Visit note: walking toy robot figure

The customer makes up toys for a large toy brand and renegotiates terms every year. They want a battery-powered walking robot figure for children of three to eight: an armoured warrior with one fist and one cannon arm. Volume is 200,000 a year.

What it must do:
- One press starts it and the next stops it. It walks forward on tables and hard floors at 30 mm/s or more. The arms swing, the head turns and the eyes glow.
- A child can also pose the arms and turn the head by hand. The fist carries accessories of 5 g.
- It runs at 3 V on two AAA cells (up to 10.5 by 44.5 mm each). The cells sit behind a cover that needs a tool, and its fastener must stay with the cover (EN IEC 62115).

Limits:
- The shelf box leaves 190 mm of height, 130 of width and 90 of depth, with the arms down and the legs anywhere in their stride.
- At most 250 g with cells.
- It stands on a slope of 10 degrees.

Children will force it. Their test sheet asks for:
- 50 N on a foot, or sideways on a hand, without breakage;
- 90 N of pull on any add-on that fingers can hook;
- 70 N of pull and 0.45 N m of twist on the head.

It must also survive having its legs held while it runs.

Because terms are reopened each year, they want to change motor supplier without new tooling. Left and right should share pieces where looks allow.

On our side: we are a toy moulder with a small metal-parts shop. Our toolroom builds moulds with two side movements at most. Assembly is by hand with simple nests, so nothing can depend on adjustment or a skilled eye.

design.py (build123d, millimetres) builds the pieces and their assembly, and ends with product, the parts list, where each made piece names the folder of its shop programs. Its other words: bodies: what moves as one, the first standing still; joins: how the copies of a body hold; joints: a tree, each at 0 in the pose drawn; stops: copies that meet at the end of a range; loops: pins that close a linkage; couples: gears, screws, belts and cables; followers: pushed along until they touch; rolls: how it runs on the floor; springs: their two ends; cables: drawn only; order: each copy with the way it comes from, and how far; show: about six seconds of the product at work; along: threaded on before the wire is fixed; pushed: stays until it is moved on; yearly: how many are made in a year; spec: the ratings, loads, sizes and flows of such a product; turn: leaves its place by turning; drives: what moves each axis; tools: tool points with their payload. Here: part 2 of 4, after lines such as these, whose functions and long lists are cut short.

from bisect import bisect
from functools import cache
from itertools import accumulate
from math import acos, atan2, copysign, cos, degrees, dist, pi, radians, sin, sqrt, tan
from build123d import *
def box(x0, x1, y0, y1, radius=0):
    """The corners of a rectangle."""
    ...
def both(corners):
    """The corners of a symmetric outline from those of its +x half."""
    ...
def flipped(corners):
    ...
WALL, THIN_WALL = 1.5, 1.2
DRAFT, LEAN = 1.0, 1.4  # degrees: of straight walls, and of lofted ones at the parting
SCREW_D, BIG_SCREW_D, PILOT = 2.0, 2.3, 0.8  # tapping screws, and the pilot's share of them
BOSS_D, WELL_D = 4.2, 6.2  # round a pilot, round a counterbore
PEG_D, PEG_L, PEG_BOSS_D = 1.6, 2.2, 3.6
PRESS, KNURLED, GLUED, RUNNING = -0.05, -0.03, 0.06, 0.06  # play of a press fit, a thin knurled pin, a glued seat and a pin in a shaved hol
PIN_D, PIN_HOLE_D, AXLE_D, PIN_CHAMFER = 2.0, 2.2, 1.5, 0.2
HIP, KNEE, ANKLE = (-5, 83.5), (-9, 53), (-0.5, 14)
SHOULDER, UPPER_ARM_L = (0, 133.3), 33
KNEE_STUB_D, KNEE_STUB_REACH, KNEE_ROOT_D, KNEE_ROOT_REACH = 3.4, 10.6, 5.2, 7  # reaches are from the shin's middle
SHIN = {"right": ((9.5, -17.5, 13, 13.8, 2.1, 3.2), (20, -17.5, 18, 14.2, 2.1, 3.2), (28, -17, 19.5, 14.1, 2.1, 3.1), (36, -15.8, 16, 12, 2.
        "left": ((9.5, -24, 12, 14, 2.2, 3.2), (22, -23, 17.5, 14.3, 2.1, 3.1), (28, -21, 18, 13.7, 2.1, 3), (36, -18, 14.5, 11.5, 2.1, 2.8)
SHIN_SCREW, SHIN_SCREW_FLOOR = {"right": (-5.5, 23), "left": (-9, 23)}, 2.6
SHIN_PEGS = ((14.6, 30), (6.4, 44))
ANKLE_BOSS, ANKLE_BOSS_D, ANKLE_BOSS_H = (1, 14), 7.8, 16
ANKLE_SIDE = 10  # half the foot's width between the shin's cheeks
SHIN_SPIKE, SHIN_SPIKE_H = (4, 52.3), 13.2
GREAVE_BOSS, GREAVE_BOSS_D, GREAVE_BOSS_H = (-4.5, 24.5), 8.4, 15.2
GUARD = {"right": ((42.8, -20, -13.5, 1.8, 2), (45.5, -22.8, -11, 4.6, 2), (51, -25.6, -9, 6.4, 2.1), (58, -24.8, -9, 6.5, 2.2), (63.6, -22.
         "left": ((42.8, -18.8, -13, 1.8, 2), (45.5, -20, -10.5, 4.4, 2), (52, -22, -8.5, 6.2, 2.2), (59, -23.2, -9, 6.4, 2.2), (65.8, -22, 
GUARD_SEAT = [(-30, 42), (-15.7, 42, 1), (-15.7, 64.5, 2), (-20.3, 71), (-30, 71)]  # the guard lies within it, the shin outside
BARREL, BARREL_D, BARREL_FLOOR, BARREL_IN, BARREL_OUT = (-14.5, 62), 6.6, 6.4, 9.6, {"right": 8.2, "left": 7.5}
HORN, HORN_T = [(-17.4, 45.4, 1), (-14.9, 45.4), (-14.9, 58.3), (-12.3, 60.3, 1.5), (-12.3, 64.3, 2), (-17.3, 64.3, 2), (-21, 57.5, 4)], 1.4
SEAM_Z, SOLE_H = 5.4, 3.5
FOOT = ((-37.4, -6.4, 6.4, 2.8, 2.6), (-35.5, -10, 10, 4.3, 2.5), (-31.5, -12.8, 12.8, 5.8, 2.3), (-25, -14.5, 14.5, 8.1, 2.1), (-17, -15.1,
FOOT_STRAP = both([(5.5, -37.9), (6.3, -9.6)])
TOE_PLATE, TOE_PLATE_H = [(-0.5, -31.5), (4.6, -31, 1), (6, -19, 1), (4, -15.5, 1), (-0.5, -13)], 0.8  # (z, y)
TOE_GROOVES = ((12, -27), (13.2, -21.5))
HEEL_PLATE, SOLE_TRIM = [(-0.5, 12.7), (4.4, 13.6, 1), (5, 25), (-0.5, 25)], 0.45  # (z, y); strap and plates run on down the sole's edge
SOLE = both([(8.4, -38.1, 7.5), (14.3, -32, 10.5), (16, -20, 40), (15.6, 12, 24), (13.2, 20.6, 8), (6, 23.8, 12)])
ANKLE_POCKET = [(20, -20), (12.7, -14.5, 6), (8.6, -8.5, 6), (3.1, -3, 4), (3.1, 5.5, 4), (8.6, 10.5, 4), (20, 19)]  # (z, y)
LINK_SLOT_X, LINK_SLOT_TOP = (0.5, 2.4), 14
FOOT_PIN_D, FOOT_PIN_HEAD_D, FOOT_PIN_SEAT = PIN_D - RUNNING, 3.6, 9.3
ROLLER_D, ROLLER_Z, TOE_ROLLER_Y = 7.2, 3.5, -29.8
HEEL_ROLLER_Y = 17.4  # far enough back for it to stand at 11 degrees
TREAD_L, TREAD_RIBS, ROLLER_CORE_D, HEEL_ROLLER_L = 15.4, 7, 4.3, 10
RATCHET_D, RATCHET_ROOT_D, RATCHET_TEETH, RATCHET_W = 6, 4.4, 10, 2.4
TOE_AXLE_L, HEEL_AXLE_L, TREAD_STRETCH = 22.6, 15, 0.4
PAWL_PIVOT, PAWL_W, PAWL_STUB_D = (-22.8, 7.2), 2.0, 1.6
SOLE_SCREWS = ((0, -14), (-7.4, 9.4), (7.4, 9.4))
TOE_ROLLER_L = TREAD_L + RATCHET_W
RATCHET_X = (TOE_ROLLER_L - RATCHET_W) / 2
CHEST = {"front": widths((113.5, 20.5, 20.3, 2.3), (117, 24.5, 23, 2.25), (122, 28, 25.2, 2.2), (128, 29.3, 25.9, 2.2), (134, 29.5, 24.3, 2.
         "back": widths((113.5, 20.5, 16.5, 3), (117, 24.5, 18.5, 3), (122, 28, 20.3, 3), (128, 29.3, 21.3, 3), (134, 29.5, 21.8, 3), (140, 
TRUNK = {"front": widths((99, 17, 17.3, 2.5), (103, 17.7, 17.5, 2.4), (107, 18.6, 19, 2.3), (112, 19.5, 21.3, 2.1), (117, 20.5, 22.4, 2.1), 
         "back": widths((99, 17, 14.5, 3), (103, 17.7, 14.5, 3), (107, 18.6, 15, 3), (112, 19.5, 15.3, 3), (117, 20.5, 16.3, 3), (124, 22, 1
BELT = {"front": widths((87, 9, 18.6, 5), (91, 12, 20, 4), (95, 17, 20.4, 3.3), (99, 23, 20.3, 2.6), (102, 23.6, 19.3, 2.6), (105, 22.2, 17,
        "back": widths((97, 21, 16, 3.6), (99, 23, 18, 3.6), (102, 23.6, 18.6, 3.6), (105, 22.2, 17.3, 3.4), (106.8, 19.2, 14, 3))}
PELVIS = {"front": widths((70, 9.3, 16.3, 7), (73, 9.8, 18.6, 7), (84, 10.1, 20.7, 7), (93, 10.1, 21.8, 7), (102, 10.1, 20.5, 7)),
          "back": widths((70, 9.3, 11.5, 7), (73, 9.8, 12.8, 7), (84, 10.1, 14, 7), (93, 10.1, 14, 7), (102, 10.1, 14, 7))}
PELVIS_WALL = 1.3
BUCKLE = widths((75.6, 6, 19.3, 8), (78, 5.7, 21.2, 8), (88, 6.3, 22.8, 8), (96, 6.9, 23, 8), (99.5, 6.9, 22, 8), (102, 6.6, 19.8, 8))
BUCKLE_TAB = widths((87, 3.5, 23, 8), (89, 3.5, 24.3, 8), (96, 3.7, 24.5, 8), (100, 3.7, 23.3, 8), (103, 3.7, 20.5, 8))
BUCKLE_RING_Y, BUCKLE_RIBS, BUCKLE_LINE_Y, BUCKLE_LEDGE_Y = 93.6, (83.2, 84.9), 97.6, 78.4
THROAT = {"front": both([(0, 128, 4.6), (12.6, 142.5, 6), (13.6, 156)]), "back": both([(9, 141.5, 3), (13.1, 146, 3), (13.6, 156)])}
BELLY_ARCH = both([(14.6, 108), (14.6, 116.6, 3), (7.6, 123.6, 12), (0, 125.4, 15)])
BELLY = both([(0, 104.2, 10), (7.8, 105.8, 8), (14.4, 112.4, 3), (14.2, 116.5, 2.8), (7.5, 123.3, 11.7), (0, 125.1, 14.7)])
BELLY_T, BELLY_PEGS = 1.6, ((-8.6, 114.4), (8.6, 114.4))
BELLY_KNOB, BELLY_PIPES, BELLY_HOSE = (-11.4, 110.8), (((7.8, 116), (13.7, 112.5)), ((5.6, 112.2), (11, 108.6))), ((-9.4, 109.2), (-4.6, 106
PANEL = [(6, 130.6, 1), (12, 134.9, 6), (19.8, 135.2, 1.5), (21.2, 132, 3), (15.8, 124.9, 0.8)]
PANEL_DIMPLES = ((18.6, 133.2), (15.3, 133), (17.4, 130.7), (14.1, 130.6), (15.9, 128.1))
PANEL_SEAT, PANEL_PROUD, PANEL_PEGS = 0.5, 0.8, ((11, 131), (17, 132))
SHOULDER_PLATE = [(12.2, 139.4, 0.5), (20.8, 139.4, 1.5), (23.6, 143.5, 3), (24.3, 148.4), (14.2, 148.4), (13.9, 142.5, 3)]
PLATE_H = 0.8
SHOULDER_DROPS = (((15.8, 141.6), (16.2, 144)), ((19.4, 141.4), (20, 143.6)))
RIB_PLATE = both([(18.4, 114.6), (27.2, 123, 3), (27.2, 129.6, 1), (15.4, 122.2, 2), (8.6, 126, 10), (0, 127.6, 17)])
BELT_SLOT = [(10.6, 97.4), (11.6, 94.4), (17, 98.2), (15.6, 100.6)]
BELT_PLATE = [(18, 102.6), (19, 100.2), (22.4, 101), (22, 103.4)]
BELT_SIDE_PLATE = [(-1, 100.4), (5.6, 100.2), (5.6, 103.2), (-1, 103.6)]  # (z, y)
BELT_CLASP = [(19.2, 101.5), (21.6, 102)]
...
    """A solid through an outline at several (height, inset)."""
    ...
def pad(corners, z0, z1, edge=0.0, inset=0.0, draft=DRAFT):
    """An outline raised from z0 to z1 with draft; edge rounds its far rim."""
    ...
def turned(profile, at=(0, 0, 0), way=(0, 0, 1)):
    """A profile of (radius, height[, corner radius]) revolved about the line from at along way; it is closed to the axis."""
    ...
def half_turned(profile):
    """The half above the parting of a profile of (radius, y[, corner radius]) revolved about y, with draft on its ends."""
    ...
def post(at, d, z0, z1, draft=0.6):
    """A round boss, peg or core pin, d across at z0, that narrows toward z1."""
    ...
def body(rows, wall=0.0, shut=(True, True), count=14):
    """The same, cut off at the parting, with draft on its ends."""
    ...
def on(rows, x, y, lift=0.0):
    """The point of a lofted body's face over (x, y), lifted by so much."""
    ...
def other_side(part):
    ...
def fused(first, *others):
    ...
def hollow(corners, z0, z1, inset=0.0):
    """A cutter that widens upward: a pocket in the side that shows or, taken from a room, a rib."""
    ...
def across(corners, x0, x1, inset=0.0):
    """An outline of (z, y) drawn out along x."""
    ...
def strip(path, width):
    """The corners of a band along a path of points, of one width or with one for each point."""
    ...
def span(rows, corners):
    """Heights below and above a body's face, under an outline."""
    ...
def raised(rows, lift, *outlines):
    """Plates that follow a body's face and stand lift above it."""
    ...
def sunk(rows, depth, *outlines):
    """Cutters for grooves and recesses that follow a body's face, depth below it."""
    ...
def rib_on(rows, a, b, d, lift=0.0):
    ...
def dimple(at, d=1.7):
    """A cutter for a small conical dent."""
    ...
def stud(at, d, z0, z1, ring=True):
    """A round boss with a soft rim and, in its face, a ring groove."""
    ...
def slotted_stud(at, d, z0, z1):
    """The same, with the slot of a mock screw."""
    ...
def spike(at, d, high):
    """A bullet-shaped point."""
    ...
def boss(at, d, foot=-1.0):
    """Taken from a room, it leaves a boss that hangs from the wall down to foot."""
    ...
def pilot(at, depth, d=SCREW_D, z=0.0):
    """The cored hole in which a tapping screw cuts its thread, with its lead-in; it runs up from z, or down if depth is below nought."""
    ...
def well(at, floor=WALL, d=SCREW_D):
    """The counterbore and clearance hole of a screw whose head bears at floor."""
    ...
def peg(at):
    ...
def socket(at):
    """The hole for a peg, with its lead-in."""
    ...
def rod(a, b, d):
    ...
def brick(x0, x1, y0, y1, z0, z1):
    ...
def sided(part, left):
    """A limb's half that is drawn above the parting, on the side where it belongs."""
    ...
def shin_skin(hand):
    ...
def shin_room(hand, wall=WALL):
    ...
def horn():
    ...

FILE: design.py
def shin(hand, inner):
    at, rows = SHIN_SCREW[hand], SHIN[hand]
    with BuildPart() as half:
        add(shin_skin(hand))
        if not inner:
            add(slotted_stud(GREAVE_BOSS, GREAVE_BOSS_D, 12, GREAVE_BOSS_H) if hand == "left" else rib_on(rows, (-6.6, 24.2), (1.6, 23.9), 2.1, 0.65))
        add(shin_room(hand).cut(boss(at, WELL_D if inner else BOSS_D), *(boss(p, PEG_BOSS_D) for p in SHIN_PEGS)), mode=CUT)
        add([stud(ANKLE_BOSS, ANKLE_BOSS_D, ANKLE_SIDE + 0.4, ANKLE_BOSS_H), *horn()])
        add([post(KNEE, KNEE_STUB_D + 0.3, 6, KNEE_STUB_REACH + 0.3), post(ANKLE, PIN_HOLE_D, ANKLE_SIDE, ANKLE_BOSS_H - 1.5), post(BARREL, SCREW_D + 0.2, -1, 2, 0), post(SHIN_SPIKE, 2.6, 5, SHIN_SPIKE_H - 2.6, 3)], mode=CUT)
        add([well(at, SHIN_SCREW_FLOOR), *(socket(p) for p in SHIN_PEGS)] if inner else pilot(at, 6.2), mode=CUT)
        if not inner:
            add([peg(p) for p in SHIN_PEGS])
    return sided(half.part, (hand == "left") != inner)


def make_left_shin_outer():
    return shin("left", False)


def make_left_shin_inner():
    return shin("left", True)


def make_right_shin_outer():
    return shin("right", False)


def make_right_shin_inner():
    return shin("right", True)


@cache
def guard_skin(hand):
    rows = GUARD[hand]
    with BuildPart() as skin:
        add(body(rows))
        add(sunk(rows, 0.25, strip([(-26, 48.6), (-21, 50.2), (-18, 53)] if hand == "right" else [(-19.6, 55), (-17.6, 54.2), (-17.4, 51.4), (-19, 50.6)], 0.45)), mode=CUT)
        add(pad(GUARD_SEAT, -1, 12), mode=KEEP)
        add([body(rows, THIN_WALL), pad(HORN, -1, HORN_T, inset=-0.2)], mode=CUT)
    return skin.part


def guard(hand, inner):
    high = BARREL_IN if inner else BARREL_OUT[hand]
    with BuildPart() as half:
        add(guard_skin(hand))
        add(stud(BARREL, BARREL_D - 0.3, HORN_T, high, False))
        add(well(BARREL, BARREL_FLOOR) if inner else pilot(BARREL, high - HORN_T - 0.9, z=HORN_T), mode=CUT)
    return sided(half.part, (hand == "left") != inner)


def make_left_guard_outer():
    return guard("left", False)


def make_left_guard_inner():
    return guard("left", True)


def make_right_guard_outer():
    return guard("right", False)


def make_right_guard_inner():
    return guard("right", True)


# ---------------------------------------------------------------- feet
AXLE_Z, PAWL_Z = ROLLER_Z - SEAM_Z, PAWL_PIVOT[1] - SEAM_Z
AXLE_SEATS = [(s * (length / 2 - 1.1), y) for length, y in ((TOE_AXLE_L, TOE_ROLLER_Y), (HEEL_AXLE_L, HEEL_ROLLER_Y)) for s in (-1, 1)]
PAWL_SEATS = [(RATCHET_X + s * (PAWL_W / 2 + 1), PAWL_PIVOT[0]) for s in (-1, 1)]
FOOT_PINS = [(y, z - SEAM_Z) for y, z in (ANKLE, LINK_FOOT)]


def ankle_pockets(wall=0.0):
    """The dished sides of the foot, in which the cheeks of the shin swing."""
    slope = Plane((ANKLE_SIDE - wall, 0, FOOT_PINS[0][1]), z_dir=(1, 0, tan(radians(DRAFT))))
    pocket = across(ANKLE_POCKET, 5, 20, -wall).split(slope)
    return [pocket, pocket.mirror(Plane.YZ)]


def link_seats(wall=0.0):
    """The side view of the slots: each link's eye drops into a round corner, in line with its pin."""
    (y0, z0), (y1, z1) = FOOT_PINS
    r = FOOT_EYE_D / 2 + 0.2
    return across([(20, y0 - r - 0.3), (z0 - r, y0 - r, r - 0.1), (z0 - r, y0 + 2, 3), (z1 - r, y1 - 2.4, 3), (z1 - r, y1 + r, r - 0.1), (20, y1 + r + 0.3)], -5, 5, -wall)


def foot_pin_hole(y, z):
    """With the seat for the pin's head, and a lead-in."""
    r, head = (FOOT_PIN_D + KNURLED) / 2, FOOT_PIN_HEAD_D / 2 + 0.1
    return turned([(r, -20), (r, FOOT_PIN_SEAT - 0.3), (r + 0.3, FOOT_PIN_SEAT), (head, FOOT_PIN_SEAT), (head, 20)], (0, y, z), (1, 0, 0))


def make_foot():
    toe = across(TOE_PLATE, 9.5, 20).cut(*(hollow(box(x, 21, y - 0.5, y + 0.5), -1, 9) for x, y in TOE_GROOVES)) & body(FOOT, -TOE_PLATE_H)
    y, z = FOOT_PINS[1]
    with BuildPart() as foot:
        add(body(FOOT))
        add(pad(FOOT_STRAP, -1, 16) & body(FOOT, -0.75))
        add(across(HEEL_PLATE, -20, 20) & body(FOOT, -TOE_PLATE_H))
        add([toe, toe.mirror(Plane.YZ), across([(9, y - 2.7), (z + 2.4, y - 2.5, 2.2), (z + 2.4, y + 2.5, 2.2), (9, y + 2.7)], -10.5, 10.5)])
        add(ankle_pockets(), mode=CUT)
        posts = [*(boss(at, BOSS_D) for at in SOLE_SCREWS), *(boss(at, 1.8, PAWL_Z + PAWL_STUB_D / 2 + 0.1) for at in PAWL_SEATS), *(boss(at, 2.2) for at in AXLE_SEATS)]
        backing = [hollow(box(FOOT_PIN_SEAT - 1.6, 9.8, y - 2.6, y + 2.6), z - 2.6, 20) for y, z in FOOT_PINS]
        backing.append(hollow(box(-9.6, 9.6, y - 1.9, y + 1.9), z - 1.9, 20))  # the heel pin runs in a rib under the roof
        add(body(FOOT, WALL).cut(*ankle_pockets(WALL)).cut(link_seats(THIN_WALL) & hollow(box(-3.5, 3.5, -9, 16), 2, 21), *backing, *posts), mode=CUT)
        add([post(at, 2.2, 0, AXLE_Z + AXLE_D / 2 + 0.05) for at in AXLE_SEATS])
        add([link_seats() & pad(slot, LINK_SLOT_TOP, 2, draft=0.55) for slot in pair(box(*LINK_SLOT_X, -9, 16))], mode=CUT)
        add([*(pilot(at, 5.4) for at in SOLE_SCREWS), *(foot_pin_hole(*at) for at in FOOT_PINS)], mode=CUT)
    return foot.part


def make_sole():
    floor = WALL - 0.1 - SOLE_H
    windows = [box(-length / 2 - 0.2, length / 2 + 0.2, y - 4, y + 4) for length, y in ((TOE_ROLLER_L, TOE_ROLLER_Y), (HEEL_ROLLER_L, HEEL_ROLLER_Y))]
    ends = [TOE_PLATE[0][1], *(y + s * 0.5 for _, y in TOE_GROOVES for s in (-1, 1)), TOE_PLATE[-1][1]]
    patches = [*pair(*(box(10, 20, *ends[k:k + 2]) for k in (0, 2, 4))), box(-FOOT_STRAP[0][0], FOOT_STRAP[0][0], -40, -36), box(-20, 20, HEEL_PLATE[0][1], 26)]
    with BuildPart() as sole:
        add(pad(SOLE, 0, -SOLE_H, 0.5, draft=3))
        add([pad(SOLE, 0, 0.5 - SOLE_H, inset=-SOLE_TRIM, draft=3) & pad(patch, 0.1, -SOLE_H) for patch in patches])
        add(pad(SOLE, 0, floor, inset=1.9), mode=CUT)
        add([pad(box(x - 1.5 - (x < 0) * 0.6, x + 1.5 + (x > 0) * 0.6, y - 2.4, y + 2.4), floor, 0) for x, y in AXLE_SEATS])
        add([pad(box(x - 0.9, x + 0.9, y - 2.2, y + 2.2), floor, PAWL_Z + PAWL_STUB_D / 2) for x, y in PAWL_SEATS])
        add([post(at, WELL_D + 0.2, floor, 0) for at in SOLE_SCREWS])
        add([hollow(window, -SOLE_H - 0.1, 1) for window in windows], mode=CUT)
        for length, y in ((TOE_AXLE_L, TOE_ROLLER_Y), (HEEL_AXLE_L, HEEL_ROLLER_Y)):
            seat = [(1, y - 1.4), (AXLE_Z + 0.7, y - 1.2), (AXLE_Z + 0.5, y - AXLE_D / 2 - 0.03), (AXLE_Z - AXLE_D / 2 - 0.02, y - AXLE_D / 2 - 0.03, 0.7)]
            add(across(seat + [(c[0], 2 * y - c[1], *c[2:]) for c in reversed(seat)], -length / 2 - 0.1, length / 2 + 0.1), mode=CUT)
        add(across(box(PAWL_Z - PAWL_STUB_D / 2 - 0.08, 6, PAWL_PIVOT[0] - PAWL_STUB_D / 2 - 0.1, PAWL_PIVOT[0] + PAWL_STUB_D / 2 + 0.1, 0.8), RATCHET_X - 4, RATCHET_X + 4), mode=CUT)
        add([other_side(well(at)) for at in SOLE_SCREWS], mode=CUT)
    return sole.part


def make_toe_roller():
    pitch = 360 / RATCHET_TEETH
    with BuildPart() as roller:
        with BuildSketch():
            Polygon(*(Vector(d / 2, 0).rotate(Axis.Z, k * pitch + a) for k in range(RATCHET_TEETH) for d, a in ((RATCHET_D, 0), (RATCHET_D, 5), (RATCHET_ROOT_D, pitch - 1))), align=None)
        extrude(amount=RATCHET_W)
        add(post((0, 0), ROLLER_CORE_D, 0, -TREAD_L, 0.55))
        add(turned([(AXLE_D / 2 + 0.1, -TREAD_L), (AXLE_D / 2 + 0.1, 2 - TREAD_L), (AXLE_D / 2 + 0.2, -1), (AXLE_D / 2 + 0.2, RATCHET_W)]), mode=CUT)
    return roller.part


def make_tread():
    """Stretched over the toe roller; it lies along x."""
    pitch, r = TREAD_L / TREAD_RIBS, ROLLER_D / 2
    ribs = [point for k in range(TREAD_RIBS) for point in ((r - 0.5, k * pitch), (r, k * pitch + 0.5, 0.5), (r, (k + 1) * pitch - 0.5, 0.5))]
    with BuildPart() as tread:
        add(turned([*ribs, (r - 0.5, TREAD_L)], way=(-1, 0, 0)))
        add(Plane.YZ * post((0, 0), ROLLER_CORE_D - TREAD_STRETCH, 0, -TREAD_L, 0.55), mode=CUT)
    return tread.part


def make_heel_roller():
    r, half = ROLLER_D / 2, HEEL_ROLLER_L / 2
    with BuildPart() as roller:
        add(turned([(r - 0.06, -half, 0.5), (r, 0), (r - 0.06, half, 0.5)]))
        add(turned([(AXLE_D / 2 + 0.15, -half), (AXLE_D / 2 + 0.1, 0), (AXLE_D / 2 + 0.15, half)]), mode=CUT)
    return roller.part


def make_pawl():
    """Its own weight lays it on top of the ratchet, where a tooth that comes backward runs against its tip."""
    x, y = TOE_ROLLER_Y - PAWL_PIVOT[0], ROLLER_Z - PAWL_PIVOT[1] + RATCHET_ROOT_D / 2
    with BuildPart() as pawl:
        with BuildSketch():
            add(Face(outline([(x + 0.2, y + 0.12), (x + 1.9, y + 1.05), (-2, -0.5), (0, -1), (0, 1.4), (x + 0.2, y + 2.1, 0.6)])))
            Circle(1.5)
        extrude(amount=PAWL_W / 2, both=True)
        add([post((0, 0), PAWL_STUB_D, 0, s * (PAWL_W / 2 + 1.8), 0) for s in (-1, 1)])
    return pawl.part


# ---------------------------------------------------------------- torso
def pair(*outlines):
    return [*outlines, *map(flipped, outlines)]


def chest(side, wall=0.0):
    """The breastplate or backplate, open at the throat and over the belly."""
    notches = [THROAT[side], BELLY_ARCH] if side == "front" else [THROAT[side]]
    return body(CHEST[side], wall, count=16).cut(*(hollow(notch, -1, 30, 0.35 - wall) for notch in notches))


def belt(side, wall=0.0):
    return body(BELT[side], wall)


def thigh_ways(side):
    return [across(THIGH_WAY[side], THIGH_WAY_X, 30), across(THIGH_WAY[side], -30, -THIGH_WAY_X)]


def under_belt(side):
    return pad(box(-30, 30, BELT_FOOT[side], 101), -1, 25)


def torso_room(side, share=1.0):
    wall = WALL * share
    return [body(TRUNK[side], wall, count=18), *chest(side, wall).solids(), belt(side, wall), body(PELVIS[side], PELVIS_WALL * share)]


def journals(play=0.25):
    """The seats of the shoulder hubs and of the neck, with the notches for its wings, half in each shell."""
    reach, deep = NECK_WING_R + 0.35 + play / 2, NECK_WING_T / 2 * cos(radians(NECK_STOP)) + NECK_WING_R * sin(radians(NECK_STOP)) + (play - 0.25) / 2
    neck = fused(rod((0, NECK_Z - 4, 0), (0, NECK_Z + 1, 0), NECK_STEM_D + play), pad(box(-reach, reach, NECK_Z - 3.5, NECK_Z + 0.5), -1, deep))
    return [rod((-32, SHOULDER[1], 0), (32, SHOULDER[1], 0), HUB_JOURNAL_D + play), neck]


def thrust_ribs():
    """Taken from the room: the faces on which the hubs' flanges run."""
    return [hollow(box(*sorted((s * (HUB_X[2] + 0.15), s * 31)), SHOULDER[1] - 7, SHOULDER[1] + 6.5), -1, 20) for s in (-1, 1)]


def link_ways(side):
    """The sides of the pelvis are open above the hips, for the pivots of the links."""
    deep = 13.4 if side == "front" else 10.5
    return across([(-2, 95.5), (deep, 95.8), (deep, 102), (-2, 102.3)], -11, 11)


def case_seat(play=0.2):
    """The fork in the pelvis that takes the gearcase's bearing bosses."""
    r, z = (CASE_BEARING_D + play) / 2, -HIP[0]
    return fused(rod((-11, HIP[1], z), (11, HIP[1], z), 2 * r), across([(-1, HIP[1] - r - 0.1), (z, HIP[1] - r + 0.005), (z, HIP[1] + r - 0.005), (-1, HIP[1] + r + 0.1)], -11, 11))


def spigot(at):
    r = TORSO_BOSS_D / 2 - 0.1
    return turned([(r, 0), (r - 0.02, SPIGOT_H - 0.35), (r - 0.35, SPIGOT_H)], (*at, 0), (0, 0, -1))


def spigot_seat(at):
    r = TORSO_BOSS_D / 2 - 0.04
    return turned([(r + 0.3, -0.1), (r, 0.2), (r - 0.02, SPIGOT_H + 0.05)], (*at, 0))

def make_torso_front():
    rows, trunk, girdle = CHEST["front"], TRUNK["front"], BELT["front"]
    with BuildPart() as breast:
        add(body(rows, count=16))
        add(raised(rows, PLATE_H, *pair(SHOULDER_PLATE), RIB_PLATE))
        add([rib_on(rows, (s * a[0], a[1]), (s * b[0], b[1]), 2.4, PLATE_H - 0.2) for a, b in SHOULDER_DROPS for s in (-1, 1)])
        add([solid for corners in pair(PANEL) for solid in hollow(corners, *span(rows, corners), -0.1).cut(body(rows, PANEL_SEAT)).solids()], mode=CUT)
        add([hollow(notch, -1, 30, 0.35) for notch in (THROAT["front"], BELLY_ARCH)], mode=CUT)
    with BuildPart() as hips:
        add(belt("front"))
        add(raised(girdle, 0.75, *pair(BELT_SLOT, BELT_PLATE)))
        add(sunk(girdle, -0.1, *pair([(11.8, 97.1), (12.2, 95.9), (15.7, 98.4), (15.2, 99.3)], strip(BELT_CLASP, 0.7))), mode=CUT)
        add(body(TRUNK["front"], count=18))
        add(raised(trunk, 0.7, *pair(strip(MIDRIFF_RIB, 1.2))))
        for plate, under in ((BELT_SIDE_PLATE, girdle), (MIDRIFF_PLATE, trunk)):
            add((across(plate, -30, 30) & body(under, -0.5)).solids())
        add(sunk(trunk, 0.3, *(strip([(-half, y + rise), (0, y), (half, y + rise)], 0.45) for half, y, rise in THROAT_LINES)), mode=CUT)
        add([dimple(on(trunk, s * 2.7, 132.4)) for s in (-1, 1)], mode=CUT)
        add(thigh_ways("front"), mode=CUT)
        add(body(PELVIS["front"]))
        add(raised(PELVIS["front"], 0.6, PELVIS_RIM))
        add(hollow(box(-10.15, 10.15, 85, 99), 0, 19) & under_belt("front") & across(THIGH_WAY["front"], -11, 11, -0.15))
        add(body(BUCKLE, count=10))
        add(body(BUCKLE_TAB, count=10))
        add(sunk(BUCKLE, 0.35, box(-4.6, 4.6, BUCKLE_LEDGE_Y - 0.3, BUCKLE_LEDGE_Y + 0.3)), mode=CUT)
        add([pad(rib, 19, on(BUCKLE, 0, y, 0.4).Z, 0.25) for y in BUCKLE_RIBS for rib in pair(box(2.6, 4.8, y - 0.55, y + 0.55, 0.4))])
        add(hollow(box(-7.4, 7.4, BUCKLE_LINE_Y - 0.2, BUCKLE_LINE_Y + 0.2), 22.4, 26).cut(hollow(box(-3.9, 3.9, 90, 102), 22, 23.9)), mode=CUT)
        add(turned([(1.6, -0.35), (1.75, 1)], on(BUCKLE_TAB, 0, BUCKLE_RING_Y)).cut(post((0, BUCKLE_RING_Y), 2.4, 22, 27)), mode=CUT)
    r = TORSO_BOSS_D / 2
    keep = [*(boss(at, TORSO_BOSS_D) for at in CHEST_SCREWS), hollow([(-r, 69), (r, 69), (r, PELVIS_SCREW[1] + r, r - 0.1), (-r, PELVIS_SCREW[1] + r, r - 0.1)], -1, 21), *thrust_ribs(),
            *(boss((s * (NOTCH_X + 1), BUTTON_Y + NOTCH_Y), 2.2, CLAW_Z + 0.05) for s in (-1, 1)), *(hollow(wall, -1, 21) for wall in pair(box(8.95, 10.3, 88.6, 96.6)))]
    with BuildPart() as shell:
        add(breast.part)
        add(hips.part)
        for room in torso_room("front"):
            add(room.cut(*keep), mode=CUT)
        add([*journals(), link_ways("front"), case_seat(), pad(box(-2.2, 2.2, 88.5, 97.5, 0.6), 15, 22.4)], mode=CUT)
        add([spigot(at) for at in TORSO_SCREWS])
        add([pilot(at, 8.2, BIG_SCREW_D, -SPIGOT_H) for at in TORSO_SCREWS], mode=CUT)
        add(post((0, BUTTON_Y), BUTTON_FLANGE_D + 1.6, 25, 17), mode=CUT)
        add([post(at, PEG_D + 0.15, on(trunk, *at, 0.6).Z, on(trunk, *at, -2.4).Z) for at in BELLY_PEGS], mode=CUT)
        add([post((s * x, y), PEG_D + 0.15, on(rows, x, y, 0.6).Z, on(rows, x, y, -2.8).Z) for x, y in PANEL_PEGS for s in (-1, 1)], mode=CUT)
    return shell.part


CONTACT_SLITS = [(s * CELL_X, CELL_Y + end * ((BAY_L - SLIT_W) / 2 - 0.01)) for end in (-1, 1) for s in (-1, 1)]


def door_tab_way(play=0.0):
    y = CELL_Y - BAY_L / 2
    return pad(box(-DOOR_TAB_W / 2 - 0.5, DOOR_TAB_W / 2 + 0.5, y - 0.6 - DOOR_TAB_L - 0.5, y + 0.2), BAY_FLOOR - 3, BOX_DEPTH - DOOR_T + 0.1 + play, inset=-play)


def make_torso_back():
    floor, seat = BAY_FLOOR - PELVIS_WALL, BOX_DEPTH - DOOR_T
    with BuildPart() as lower:
        add(belt("back"))
        add(body(TRUNK["back"], count=18))
        add(thigh_ways("back"), mode=CUT)
        add(body(PELVIS["back"]))
        add(hollow(box(-10.15, 10.15, 80.25, 99), 0, floor + 0.1))
    keep = [*(boss(at, TORSO_WELL_D) for at in TORSO_SCREWS), *thrust_ribs(), hollow(box(-12.1, 12.1, CELL_Y - BAY_L / 2 - 3.6, CELL_Y + BAY_L / 2 + 1.3, 1), floor, 30),
            boss(DOOR_SCREW, 2 * INSERT_D + 0.6, floor + 3), *(hollow(box(x - 0.5, x + 0.5, 109, 123), CRADLE[1][0] + 0.05, 14) for x in (-7, 7))]
    with BuildPart() as shell:
        add(chest("back"))
        add(raised(CHEST["back"], PLATE_H, *pair(SHOULDER_PLATE)))
        add(lower.part)
        add(pad(BATTERY_BOX, floor, BOX_DEPTH, 1, draft=0.6))
        for room in torso_room("back"):
            add(room.cut(*keep), mode=CUT)
        add([*journals(), link_ways("back")], mode=CUT)
        add([pad(tab, 0, HIP[0] + CASE_BEARING_D / 2 + 0.05) for tab in pair(box(8.9, 10, HIP[1] - CASE_BEARING_D / 2, HIP[1] + CASE_BEARING_D / 2))])
        ribs = [pad(box(*sorted((s * (CELL_X + CONTACT_W / 2 + 0.25), s * 12)), *sorted((CELL_Y - s * (BAY_L / 2 - GUARD_RIB - 0.1), CELL_Y - s * BAY_L))), BAY_FLOOR - 0.1, seat - 1.5) for s in (-1, 1)]
        add([hollow(BAY, BAY_FLOOR, 26).cut(*ribs), hollow(DOOR, seat, 26, -0.15), door_tab_way()], mode=CUT)
        add([cutter for at in TORSO_SCREWS for cutter in (well(at, TORSO_SCREW_FLOOR, BIG_SCREW_D), spigot_seat(at))], mode=CUT)
        r, mouth = INSERT_D / 2, DOOR_BOSS_D / 2 + 0.15
        add(turned([(r, INSERT_TOP - INSERT_L - 0.7), (r, INSERT_TOP), (mouth - 0.05, INSERT_TOP + 0.3), (mouth, seat + 0.1)], (*DOOR_SCREW, 0)), mode=CUT)
        add([brick(x - CONTACT_TAIL_W / 2 - 0.15, x + CONTACT_TAIL_W / 2 + 0.15, y - SLIT_W / 2, y + SLIT_W / 2, floor - 0.1, BAY_FLOOR + 0.1) for x, y in CONTACT_SLITS], mode=CUT)
    return other_side(shell.part)


def battery_door(bore):
    y = DOOR[0][1]
    with BuildPart() as door:
        add(pad(DOOR, 0, DOOR_T, 0.3))
        add(pad(box(-DOOR_TAB_W / 2, DOOR_TAB_W / 2, y - DOOR_TAB_L, y + 1.2, 0.4), 0, -1.1))
        add([pad(box(-4, 4, y + k, y + k + 0.8), DOOR_T, DOOR_T + 0.3) for k in (38, 40, 42)])  # thumb grip
        add(post(DOOR_SCREW, DOOR_BOSS_D, 0, -DOOR_BOSS_H, 6))
        add(turned([(bore / 2, -1), (bore / 2, DOOR_T - SCREW_D + bore / 2), (SCREW_D + 0.2, DOOR_T + 0.2)], (*DOOR_SCREW, 0)), mode=CUT)
    return other_side(door.part)


def make_battery_door():
    """Its lip is tapped M2: the loose screw hangs in it by its waist."""
    return battery_door(SCREW_D)


def chest_panel():
    rows = CHEST["front"]
    with BuildPart() as panel:
        add(pad(PANEL, *span(rows, PANEL)) & body(rows, -PANEL_PROUD))
        add(body(rows, PANEL_SEAT - 0.05), mode=CUT)
        add([dimple(on(rows, *at, PANEL_PROUD + 0.2), 1.7) for at in PANEL_DIMPLES], mode=CUT)
        add([post(at, PEG_D, on(rows, *at).Z, on(rows, *at, -2.1).Z, 0) for at in PANEL_PEGS])
    return panel.part


def make_left_chest_panel():
    return chest_panel()


def make_right_chest_panel():
    return chest_panel().mirror(Plane.YZ)


def make_belly_plate():
    rows, middle = TRUNK["front"], (0, BUTTON_Y, 0)
    a, b = (on(rows, *at, BELLY_T - 0.1) for at in BELLY_HOSE)
    pitch = (b - a).length / 5
    with BuildPart() as plate:
        add(pad(BELLY, 14, 26, inset=-0.1) & body(rows, -BELLY_T, count=18))
        add(turned([(9.6, 19), (9.2, 22.2, 2), (7, 24.5, 1.2), (5.9, 24.5, 0.4), (5.3, 23.6, 0.3), (4.2, 24.6, 0.5), (3, 24.6)], middle))
        add([pad([(*c, 1.2) for c in strip(pipe, 2.6)], 12, on(rows, *pipe[1], BELLY_T + 3.9).Z, 0.9) for pipe in BELLY_PIPES])
        add(turned([(0.6, -0.6), *((r, (k + share) * pitch) for k in range(5) for r, share in ((1.15, 0), (1.6, 0.3), (1.6, 0.7))), (0.6, 5 * pitch + 0.4)], a, b - a))
        add(stud(BELLY_KNOB, 4.6, 11, 21.4))
        add(body(rows, -0.05, count=18), mode=CUT)
        add(post(middle[:2], BUTTON_FLANGE_D + 1.2, 22.8, BUTTON_SEAT))
        add(post(middle[:2], BUTTON_FLANGE_D + 0.6, 19, BUTTON_SEAT), mode=CUT)
        add([post(at, PEG_D, on(rows, *at, 0.8).Z, on(rows, *at, -1.7).Z, 0) for at in BELLY_PEGS])
        add(post(middle[:2], BUTTON_D + 0.45, 26, 19), mode=CUT)
    return plate.part


def make_button():
    r, nose = BUTTON_D / 2, BOARD_Z + BOARD_T + SWITCH_TOP + BUTTON_GAP - BUTTON_SEAT
    with BuildPart() as button:
        add(turned([(2.3, nose), (2.35, -BUTTON_FLANGE_T), (BUTTON_FLANGE_D / 2, -BUTTON_FLANGE_T), (BUTTON_FLANGE_D / 2, 0), (r + 0.04, 0), (r, BUTTON_TOP - BUTTON_SEAT - 0.9, 1.6), (0, BUTTON_TOP - BUTTON_SEAT + 0.1)]))
        add(post((0, 0), 2.4, nose, 2.2), mode=CUT)
    return button.part


# ---------------------------------------------------------------- head
def skull(side, wall=0.0):
    whole = body(SKULL[side], wall, (False, True), 16)
    return whole & across(FACE, -15, 15, wall) if side == "front" else whole


def crown(side):
    """The band that runs from the forehead over the top."""
    band = pad(CROWN, -1, 16) & body(SKULL[side], -CROWN_H, count=16)
    return band & across(FACE, -15, 15, -CROWN_H) if side == "front" else band


def neck_cone(play=0.0):
    return [(NECK_D / 2 + play, NECK_Z), (8 + play, 150), (NECK_TOP_D / 2 + play, NECK_TOP + 3 * play)]


def ears():
    return [(s * EAR[0], EAR[1]) for s in (-1, 1)]


def neck_grip():
    """Taken from a helmet's room: the rib that closes on the neck, and backs the lug."""
    return hollow(box(-1.4, 1.4, NECK_LUG[0][1] + 0.4, NECK_TOP - 0.1), 5.5, 16)


def neck_lug(side):
    return stepped(NECK_LUG, [(NECK_LUG_TIP, 0.35), (NECK_LUG_TIP + 0.4, 0.03), (16, -0.1)]) & skull(side, WALL / 3)


def lug_slots(reach=10):
    """In the neck, front and back."""
    (x0, z0), _, (x1, z1), _ = NECK_LUG
    return [brick(x0 - 0.08, x1 + 0.08, *sorted((s * (NECK_LUG_TIP - 0.3), s * reach)), z0 - 0.06, z1 + 0.06) for s in (1, -1)]


def jaw_notches(play=0.0):
    """Between the chin plate and the cheeks."""
    notch = Solid.make_loft([outline(JAW_NOTCH, 2 - play, -play), outline(JAW_FLARE, 16, -play)], ruled=True)
    return [notch, notch.mirror(Plane.YZ)]


def make_helmet_front():
    r = EAR_D / 2
    with BuildPart() as helmet:
        add(skull("front"))
        add(crown("front"))
        add(raised(SKULL["front"], 0.4, *pair(BADGE)))
        add(sunk(SKULL["front"], 0.35, *pair(strip(CHEEK_LINE, 0.5))), mode=CUT)
        add(body(BRIM["front"], count=12) & across(BRIM_SIDE, -15, 15))
        add([turned([(r, 0), (r - 0.25, EAR_FRONT - 2, 3), (r - 0.6, EAR_FRONT, 0.4), (r - 1.5, EAR_FRONT), (r - 1.9, EAR_FRONT - 0.55), (1.1, EAR_FRONT - 0.55), (0, EAR_FRONT)], (*at, 0)) for at in ears()])
        add(skull("front", WALL).cut(neck_grip(), *(boss(at, BOSS_D + 0.6) for at in ears())), mode=CUT)
        add(half_turned(neck_cone(0.1)), mode=CUT)
        add(neck_lug("front"))
        add([hollow(SLIT, 6.6, 16), *jaw_notches(), *(pilot(at, 4.5) for at in ears())], mode=CUT)
    return helmet.part


def make_helmet_back():
    r = EAR_D / 2
    with BuildPart() as helmet:
        add(skull("back"))
        add(crown("back"))
        add(body(BRIM["back"], count=8))
        add([turned([(r, 0), (r - 0.1, EAR_BACK - 1.2, 2), (r - 0.5, EAR_BACK, 0.3), (0, EAR_BACK)], (*at, 0)) for at in ears()])
        add(skull("back", WALL).cut(neck_grip(), *(boss(at, WELL_D) for at in ears()), *(boss((s * 4.6, SLIT_Y), 1.9) for s in (-1, 1))), mode=CUT)
        add(half_turned(neck_cone(0.1)), mode=CUT)
        add([neck_lug("back"), *(post((s * 4.6, SLIT_Y), 1.9, 0, 0.05 - VISOR_BACK) for s in (-1, 1))])
        add([well(at, EAR_FLOOR) for at in ears()], mode=CUT)
    return other_side(helmet.part)


def make_visor():
    """A light pipe: the lamp is glued into its boss, and its edge fills the slit."""
    plan = both([(7, VISOR_BACK - 1), (7, 7.4), (3, VISOR_FRONT - 0.4, 4), (0, VISOR_FRONT + 0.2, 6)])
    with BuildPart() as visor:
        add(pad([(x * 5.8 / 6.3, y - SLIT_Y, r) for x, y, r in SLIT], VISOR_BACK, 14, inset=0.03, draft=0.6))
        add(Plane.XZ.offset(-2) * Solid.extrude(Face(outline(plan)), (0, 0, 4)), mode=KEEP)
        add(turned([(2.7, LED_SEAT + 1), (2.75, VISOR_BACK), (2.7, 10.6, 1.6), (0, 10.6)]))
        add(turned([((LED_D + GLUED) / 2, LED_SEAT), ((LED_D + GLUED) / 2, LED_SEAT + 5.3, 1.2), (0, LED_SEAT + 5.3)]), mode=CUT)
    return visor.part


def make_neck():
    """It stands upright, with the wires' bore through its stem."""
    r, foot = NECK_STEM_D / 2, NECK_FOOT
    stem = turned([(r - 0.05, foot), (r + 0.08, NECK_TOP - 0.5)])
    wings = pad(box(-NECK_WING_R, NECK_WING_R, -NECK_WING_T / 2, NECK_WING_T / 2), NECK_TOP - 0.5, LEVER_Z + LEVER_H + 0.2, inset=-0.09, draft=0.55)
    with BuildPart() as neck:
        add(turned(neck_cone()))
        add([Rot(0, 0, a) * across([(NECK_Z - 1, -NECK_D / 2 + 0.05), (150, -7.65), (NECK_TOP + 1, -6.8), (NECK_TOP + 1, -12), (NECK_Z - 1, -12)], -0.3, 0.3) for a in (-62, -30, 30, 62)], mode=CUT)
        add(turned([(NECK_D / 2 - WALL, NECK_Z - 0.1), (8 - WALL, 149.7), (NECK_TOP_D / 2 - WALL + 0.3, NECK_TOP - THIN_WALL)]), mode=CUT)
        add([stem, wings])
        add([turned([(NECK_BORE_D / 2, foot), (NECK_BORE_D / 2 + 0.15, NECK_TOP - 0.5), (NECK_BORE_D / 2 + 0.6, NECK_TOP)]), *lug_slots()], mode=CUT)
    return neck.part


# ---------------------------------------------------------------- upper arms
def cheek():
    r = CHEEK_D / 2
    disc = turned([(r, TONGUE_H), (r - 0.1, CHEEK_H, 0.7), (r - 1.5, CHEEK_H), (r - 1.8, CHEEK_H - 0.7), (r - 2.6, CHEEK_H - 0.7), (r - 2.9, CHEEK_H - 0.2)], (*ELBOW, 0))
    return [disc, pad(box(-3.6, 3.6, ELBOW[1] + 4.6, ELBOW[1] + 7.4), TONGUE_H, TONGUE_H + 3.2)]


def arm_tube(hand):
    """Taken from an inner half's room: the tube that turns on the hub, with ribs to the walls and to the screw's boss."""
    foot = ARM_FACE[hand] - ARM_TUBE_L
    ribs = [box(-16, 16, -0.6, 0.6), box(-2.2, 2.2, ARM_SCREW[1], -3), *([box(-0.6, 0.6, 3, 14)] if hand == "right" else [])]
    return [boss((0, 0), ARM_TUBE_D, foot), *(hollow(rib, foot + 0.4, 15) for rib in ribs)]


def arm_bore(hand):
    face, r, end = ARM_FACE[hand], HUB_SPIGOT_D / 2 + 0.1, HUB_END_D / 2 + 0.25
    floor = face - ARM_TUBE_L + THIN_WALL
    return turned([(end, 0), (end, floor), (r, floor), (r + 0.1, face - 0.5), (r + 0.7, face + 0.1)])


def finish_upper_arm(skin, rooms, hand, inner):
    """Hollows a half, and gives it the cheek of the elbow and its screws; the inner half turns on the hub."""
    keep = [boss(ARM_SCREW, WELL_D), *arm_tube(hand)] if inner else [boss(ARM_SCREW, BOSS_D)]
    with BuildPart() as half:
        add(skin)
        add(cheek())
        for room in rooms:
            add(room.cut(*keep), mode=CUT)
        if inner:
            add([well(ARM_SCREW, ARM_SCREW_FLOOR), well(ELBOW, ELBOW_FLOOR), arm_bore(hand)], mode=CUT)
        else:
            add(post(ELBOW, ELBOW_PIVOT_D, TONGUE_H, 0.2 - TONGUE_H))
            add([pilot(ARM_SCREW, 6.6), pilot(ELBOW, 6.4, z=0.2 - TONGUE_H)], mode=CUT)
    return half.part


@cache
def block_skin():
    with BuildPart() as skin:
        add(stepped(BLOCK, [(0, 0), (CREST_W / 2, 0.04), (6.2, 0.6), (7.4, 1.3)]))
        add(pad(BLOCK_SIDE, 6, ARM_FACE["right"], 1.4, inset=-0.3, draft=9))
        add([pad(box(-12.9 + 0.17 * (2.6 - y), 12.9 - 0.17 * (2.6 - y), y - 0.7, y + 0.7), 6, 10, draft=4) for y in BLOCK_RUNGS])
        add(half_turned(SLEEVE))
    return skin.part


def block_rooms():
    return [stepped(BLOCK, [(0, WALL), (5.6, WALL + 0.6)]), pad(BLOCK_SIDE, 0, ARM_FACE["right"] - WALL, inset=0.3, draft=9), half_turned([(5.2, -25.3), (5.7, -23), (6.6, -15), (6.8, -10)])]


def make_right_arm_outer():
    skin = fused(block_skin(), stud((0, -0.6), BLOCK_DISC_D, ARM_FACE["right"] - 0.5, BLOCK_DISC_H - 0.5, False), stud((0, -0.6), BLOCK_DISC_D - 3.6, ARM_FACE["right"], BLOCK_DISC_H))
    return other_side(finish_upper_arm(skin, block_rooms(), "right", False))


def make_right_arm_inner():
    return finish_upper_arm(block_skin(), block_rooms(), "right", True)


def cap_seat():
    """The groove and mouth that trap the shoulder cap."""
    return half_turned([(7, 5), (7, CAP_Y - 0.14), (CAP_FLANGE_D / 2 + 0.1, CAP_Y - 0.03), (CAP_FLANGE_D / 2 + 0.1, CAP_Y + THIN_WALL + 0.03), (CAP_D / 2 + 0.1, CAP_Y + THIN_WALL + 0.1), (CAP_D / 2 + 0.1, 11)])


def make_left_arm_outer():
    with BuildPart() as skin:
        add(half_turned(DRUM))
        add(body(PAULDRON, count=12))
        add([*(dimple(on(PAULDRON, *at), 2) for at in PAULDRON_DIMPLES), *sunk(PAULDRON, 0.35, PAULDRON_OVAL)], mode=CUT)
    return finish_upper_arm(skin.part, [half_turned(DRUM_ROOM), body(PAULDRON, WALL, count=8), cap_seat()], "left", False)


def make_left_arm_inner():
    with BuildPart() as skin:
        add(half_turned(DRUM))
        add(pad(DRUM_PAD, 6, ARM_FACE["left"], 0.8, inset=-0.2, draft=3))
        add([pad(box(-half, half, y - 0.7, y + 0.7), 6, ARM_FACE["left"] - 1, draft=3) for half, y in DRUM_RUNGS])
        add(half_turned([(11.8, -7.5), (11.8, 1)]) & pad(box(-13, 13, -9, 2), 0, 2))
    return other_side(finish_upper_arm(skin.part, [half_turned(DRUM_ROOM), cap_seat()], "left", True))


def make_shoulder_cap():
    r, top = CAP_D / 2, CAP_TOP - CAP_Y
    with BuildPart() as cap:
        add(turned([(CAP_FLANGE_D / 2, 0), (CAP_FLANGE_D / 2, THIN_WALL), (r, THIN_WALL), (r - 0.05, 3.2, 1), (r - 1.3, top - 0.2, 1), (0, top + 0.2)]))
        add(turned([(r - 1.3, 0), (r - 1.4, 3), (r - 2.4, top - 1.5), (0, top - 1.2)]), mode=CUT)
        add(pad(both([(4, -2), (0, 4.4)]), top - 0.35, top + 1, inset=0.3).cut(pad(both([(4, -2), (0, 4.4)]), top - 1, top + 2, inset=0.8)), mode=CUT)
    return cap.part


def crest_arch(lift):
    return rod((0, -6, CREST_Y), (0, 6, CREST_Y), 2 * (CREST_R + lift))


def make_crest():
    """It stands upright, along x."""
    with BuildPart() as crest:
        add(pad(box(-CREST_L / 2, CREST_L / 2, -CREST_W / 2, CREST_W / 2, 2.4), 6, 15) & crest_arch(CREST_T))
        add([spike((x, 0, top - 9.4), SPIKE_D, 9.4) for x, top in SPIKES])
        add([crest_arch(0.02), *(post((x, 0), 2.2, 6, top - 2.4) for x, top in SPIKES)], mode=CUT)
    return crest.part


# ---------------------------------------------------------------- forearm, fist and cannon
def tongue(whole=False):
    with BuildPart() as plate:
        with BuildSketch():
            Circle(TONGUE_D / 2)
            add(Face(outline(TONGUE)))
            Circle(ELBOW_PIVOT_D / 2 + 0.1, mode=CUT)
        extrude(amount=TONGUE_H, both=whole, taper=DRAFT)
    return plate.part


def tongue_ribs():
    """Their outlines, from inside the tongue's root to the screw's boss."""
    return [box(x - TONGUE_RIB_T / 2, x + TONGUE_RIB_T / 2, FOREARM_SCREW[1], TONGUE[0][1] + 0.5) for x in (-TONGUE_RIB_PITCH, 0, TONGUE_RIB_PITCH)]


def under_shield(play=0.0):
    """The room that the fist and the elbow's cheek take under the ends of the shield."""
    ends = ([(-12, -31), (12, -31), *FOREARM_ENDS[1::-1]], [*FOREARM_ENDS[:1:-1], (12, 0), (-12, 0)])
    return [pad(end, -0.5, high + play, inset=-play) for end, high in zip(ends, (FIST_H + 0.15, CHEEK_H + 0.3))]

def forearm(inner):
    with BuildPart() as half:
        add(body(FOREARM, count=8))
        if inner:
            add(pad(FOREARM_ENDS, -1, 12), mode=KEEP)
            add(raised(FOREARM, 0.6, both([(4.6, -26.2, 0.6), (4.8, -15, 2), (2.4, -11, 2)])))
            add(sunk(FOREARM, -0.1, *(box(x - 0.3, x + 0.3, -27, -20) for x in (-2.3, 0, 2.3))), mode=CUT)
        else:
            add(raised(FOREARM, 0.5, SHIELD_FLARE))
            add(body(SHIELD, count=12))
            add(under_shield(), mode=CUT)
            add([turned([(3.7, -1), (3.3, 0.3), (2.7, 0.3), (2.4, 0.1), (1.6, 1.4, 2), (0, 1.5)], on(SHIELD, 0, SHIELD_DOME_Y)), *(spike(on(SHIELD, 0, y, -0.6), 2.9, 2.5) for y in SHIELD_STUDS)])
        add(pad(CUFF, -1, 12, draft=0.6) & body(FOREARM, -0.35, count=8))
        room = body(FOREARM, WALL, (False, False), 8) & pad(FOREARM_ENDS, -1, 12, inset=WALL)
        ribs = [pad(rib, 0, 12, draft=-0.6) for rib in tongue_ribs()] if inner else []
        add(room.cut(boss(FOREARM_SCREW, WELL_D if inner else BOSS_D), *(boss(at, PEG_BOSS_D) for at in FOREARM_PEGS), *ribs), mode=CUT)
        add(pad(box(-WRIST_W / 2, WRIST_W / 2, WRIST_Y - 1, WRIST_Y + 3), -1, WRIST_H + 0.05, inset=-0.08), mode=CUT)
        add(tongue(whole=True)) if inner else add(pad(box(TONGUE[0][0], TONGUE[1][0], -10, 0), -1, TONGUE_H + 0.05, inset=-0.15), mode=CUT)
        add([well(FOREARM_SCREW, FOREARM_FLOOR), *map(socket, FOREARM_PEGS)] if inner else pilot(FOREARM_SCREW, 5.4), mode=CUT)
        if inner:
            ramp = Plane((0, TONGUE_RAMP_Y, 0)).rotated((-TONGUE_RAMP_ANGLE, 0, 0))
            add([pad(rib, 0, -TONGUE_H).split(ramp) for rib in tongue_ribs()])
        else:
            add([peg(at) for at in FOREARM_PEGS])
    return sided(half.part, inner)


def make_forearm_outer():
    return forearm(False)


def make_forearm_inner():
    return forearm(True)


def fist(inner):
    long, wide, deep, y = FIST_SOCKET
    mouth = box(-12, FIST[0][0] + deep, y - long / 2, y + long / 2)
    knuckles = [(k - (FINGERS - 1) / 2) * FINGER_W for k in range(FINGERS)]
    with BuildPart() as half:
        add(pad(FIST, 0, FIST_H, 1.3))
        add([pad(box(x - FINGER_W / 2 - 0.3, x + FINGER_W / 2 + 0.3, FIST_TIP + abs(x) * 0.08, -34 if inner else -36.5, 1.7), 0, FIST_H + (0.9 if inner else 0.25), 1.2, draft=2) for x in knuckles])
        add([pad(box(x - FINGER_W / 2 + 0.2, x + FINGER_W / 2 - 0.2, FIST_TIP + abs(x) * 0.08 - 0.4, -38, 1.5), 0, FINGER_JOINT_H, draft=2) for x in knuckles])
        if inner:
            add(hollow(box(-10, 10, FINGER_CREASE_Y - 0.2, FINGER_CREASE_Y + 0.2), FIST_H + 0.55, 12), mode=CUT)
            add(pad(THUMB, wide / 2 + 0.6, FIST_H + 1.5, 1, draft=3))
        else:
            add(hollow(HAND_LINE, FIST_H - 0.25, 9), mode=CUT)
        add([pad(box(-WRIST_W / 2, WRIST_W / 2, WRIST_Y - 1, WRIST_Y + 2), 0, WRIST_H), pad(box(-WRIST_W / 2 - 1.2, WRIST_W / 2 + 1.2, WRIST_Y + 1.85, WRIST_Y + 3.2), 0, WRIST_H + 1)])
        add(pad(FIST, 0, FIST_H - WALL, inset=WALL - 0.1).cut(*(boss(at, PEG_BOSS_D) for at in FIST_PEGS), hollow(box(-12, FIST[0][0] + deep + 1, y - long / 2 - 3, y + long / 2 + 3), -1, 8)), mode=CUT)
        add(pad(mouth, -1, wide / 2), mode=CUT)
        add([peg(at) for at in FIST_PEGS]) if inner else add([socket(at) for at in FIST_PEGS], mode=CUT)
    return sided(half.part, inner)


def make_fist_outer():
    return fist(False)


def make_fist_inner():
    return fist(True)


def diamond():
    reach = MUZZLE_SIDE / sqrt(2)
    return [(reach, 0, MUZZLE_R), (0, reach, MUZZLE_R), (-reach, 0, MUZZLE_R), (0, -reach, MUZZLE_R)]


def muzzle_prism(steps):
    """The cannon's square nose, through (y, inset)."""
    return Plane.XZ * stepped(diamond(), [(-y, inset) for y, inset in steps]) & brick(-20, 20, -50, 0, 0, 20)


def cannon(inner):
    (tip, root), x = MUZZLE_Y, -4.6 if inner else 0  # where its two slots lie
    with BuildPart() as half:
        add(body(CANNON, count=12))
        add(raised(CANNON, 0.7, CANNON_BAND, CANNON_OVAL))
        add([dimple(on(CANNON, 0, -12.4, 0.7), 2), *sunk(CANNON, -0.1, *(strip([(x + s * 0.8 - 0.6, -24.9), (x + s * 0.8 + 0.6, -27.7)], 0.7) for s in (-1, 1)))], mode=CUT)
        add([*sunk(CANNON, -0.35, strip(CANNON_ZIGZAG, 0.5)), *(ring for y, deep in CANNON_RINGS for ring in sunk(CANNON, deep, box(-14, 14, y - 0.22, y + 0.22)))], mode=CUT)
        add([muzzle_prism([(tip, 2.2), (tip + 0.15, 0.5), (tip + 0.7, 0), (root - 0.6, 0), (root - 0.15, 0.5), (root, 2.2)]), tongue()])
        add(body(CANNON, WALL, count=12).cut(*(boss(at, PEG_BOSS_D) for at in CANNON_PEGS), hollow(box(-9, 9, -9.2, 0), -1, 9)), mode=CUT)
        groove = [(MUZZLE_SEAT - 0.1, 1.9), (MUZZLE_SEAT - 0.03, 1.1), (MUZZLE_SEAT + MUZZLE_T + 0.03, 1.1), (MUZZLE_SEAT + MUZZLE_T + 0.1, 1.9)]
        add(muzzle_prism([(tip - 1, 1.9), *groove, (root - 0.6, 2), (root + 1, 3.2)]), mode=CUT)
        add([peg(at) for at in CANNON_PEGS]) if inner else add([socket(at) for at in CANNON_PEGS], mode=CUT)
    return sided(half.part, not inner)


def make_cannon_outer():
    return cannon(False)


def make_cannon_inner():
    return cannon(True)


def make_muzzle():
    guns = [((0, 0), MIDDLE_GUN_L), *(((BARRELS_R * cos(k * pi / 2), BARRELS_R * sin(k * pi / 2)), GUN_L) for k in range(4))]
    with BuildPart() as muzzle:
        add(pad(diamond(), -MUZZLE_T, 0, inset=1.17))
        add([turned([(GUN_D / 2 + 0.1, 0), (GUN_D / 2, length, 0.35), (0, length)], (*at, 0)) for at, length in guns])
        add([post(at, GUN_BORE_D, length + 0.1, 0) for at, length in guns], mode=CUT)
    return muzzle.part


# ---------------------------------------------------------------- gearcase and gears
def teeth(count, shift=0.0):
    """The face of an involute gear, 20 degrees, with a tooth on +x."""
    pitch, pressure = MODULE * count / 2, radians(20)
    base, tip, root = pitch * cos(pressure), pitch + MODULE * (1 + shift), pitch - MODULE * (1.25 - shift)
    involute = lambda a: tan(a) - a
    half = lambda r: (pi / 2 + 2 * shift * tan(pressure) - BACKLASH / MODULE) / count + involute(pressure) - involute(acos(min(base / r, 1)))
    at = lambda r, a: (r * cos(a), r * sin(a))
    start, edges = max(base, root), []
    for a in (2 * pi * k / count for k in range(count)):
        rising, falling = ([at(r, a + s * half(r)) for r in (start, (start + tip) / 2, tip)] for s in (-1, 1))
        gap = [falling[0], *([at(root, a + half(start)), at(root, a + 2 * pi / count - half(start))] if root < base else []), at(start, a + 2 * pi / count - half(start))]
        edges += [Edge.make_three_point_arc(*rising), Edge.make_line(rising[2], falling[2]), Edge.make_three_point_arc(*falling[::-1]), *(Edge.make_line(p, q) for p, q in zip(gap, gap[1:]))]
    return Face(Wire(edges))


def dee(z, play=0.0):
    """The crankshaft's section at height z, with its flat toward +y."""
    r, flat = (SHAFT_D + play) / 2, SHAFT_FLAT + play / 2
    ends = [(s * sqrt(r**2 - flat**2), flat, z) for s in (-1, 1)]
    return Wire([Edge.make_three_point_arc(ends[0], (0, -r, z), ends[1]), Edge.make_line(ends[1], ends[0])])


def dee_bore(*steps):
    """A cutter through that section at several (height, play)."""
    return Solid.make_loft([dee(*step) for step in steps], ruled=True)


def dogs(z, way, count, turn=0.0):
    """A ring of radial ridges, whose ramps ride over their mates."""
    run = DOG_H / 2 / tan(radians(DOG_RAMP))
    ends = [Wire.make_polygon([(r, s * (r * tan(radians(DOG_ARC / 2)) + spread), z + way * high) for s, spread, high in ((-1, run, 0), (-1, -run, DOG_H), (1, -run, DOG_H), (1, run, 0))]) for r in DOG_R]
    return [Rot(0, 0, turn + k * 360 / count) * Solid.make_loft(ends, ruled=True) for k in range(count)]


def clutch_fingers(z0, z1, play=0.0):
    """They stand between the hub's dogs."""
    finger = brick(CLUTCH_CUP_D / 2 - 0.3, CLUTCH_D, -(CLUTCH_FINGER_W + play) / 2, (CLUTCH_FINGER_W + play) / 2, z0, z1)
    return [Rot(0, 0, DOG_ARC + (k + 0.5) * 360 / CLUTCH_FINGERS) * finger for k in range(CLUTCH_FINGERS)]


CLAW = box(-CLAW_Z, CRADLE[0][0] + 0.3, BUTTON_Y + NOTCH_Y - NOTCH_W / 2 + 0.1, BUTTON_Y + NOTCH_Y + NOTCH_W / 2 - 0.1)
CLAW_LIP = NOTCH_X - 1.1


def claw_slot(play=0.0):
    """It takes the board's edge."""
    return pad(box(-BOARD_Z - BOARD_T - 0.1, -BOARD_Z + 0.05, CLAW[0][1] - 0.2, CLAW[2][1] + 0.2), CLAW_LIP - 0.1, NOTCH_X + 0.1 + play, inset=-play)


def motor_ways(play=0.0):
    """The openings of the cradle: at the motor's end, and beside its end cap."""
    x, end = MOTOR[0], MOTOR[1] + MOTOR_L
    (boss_d, boss_h), (half_width, length) = MOTOR_END_BOSS, MOTOR_TAB_WINDOW
    return [pad(box(x - boss_d / 2, x + boss_d / 2, end - 1, end + boss_h), 0, 8.4 + play, inset=-play), pad(box(x + 6, x + 10, end - length, end), 0, half_width + play, inset=-play)]
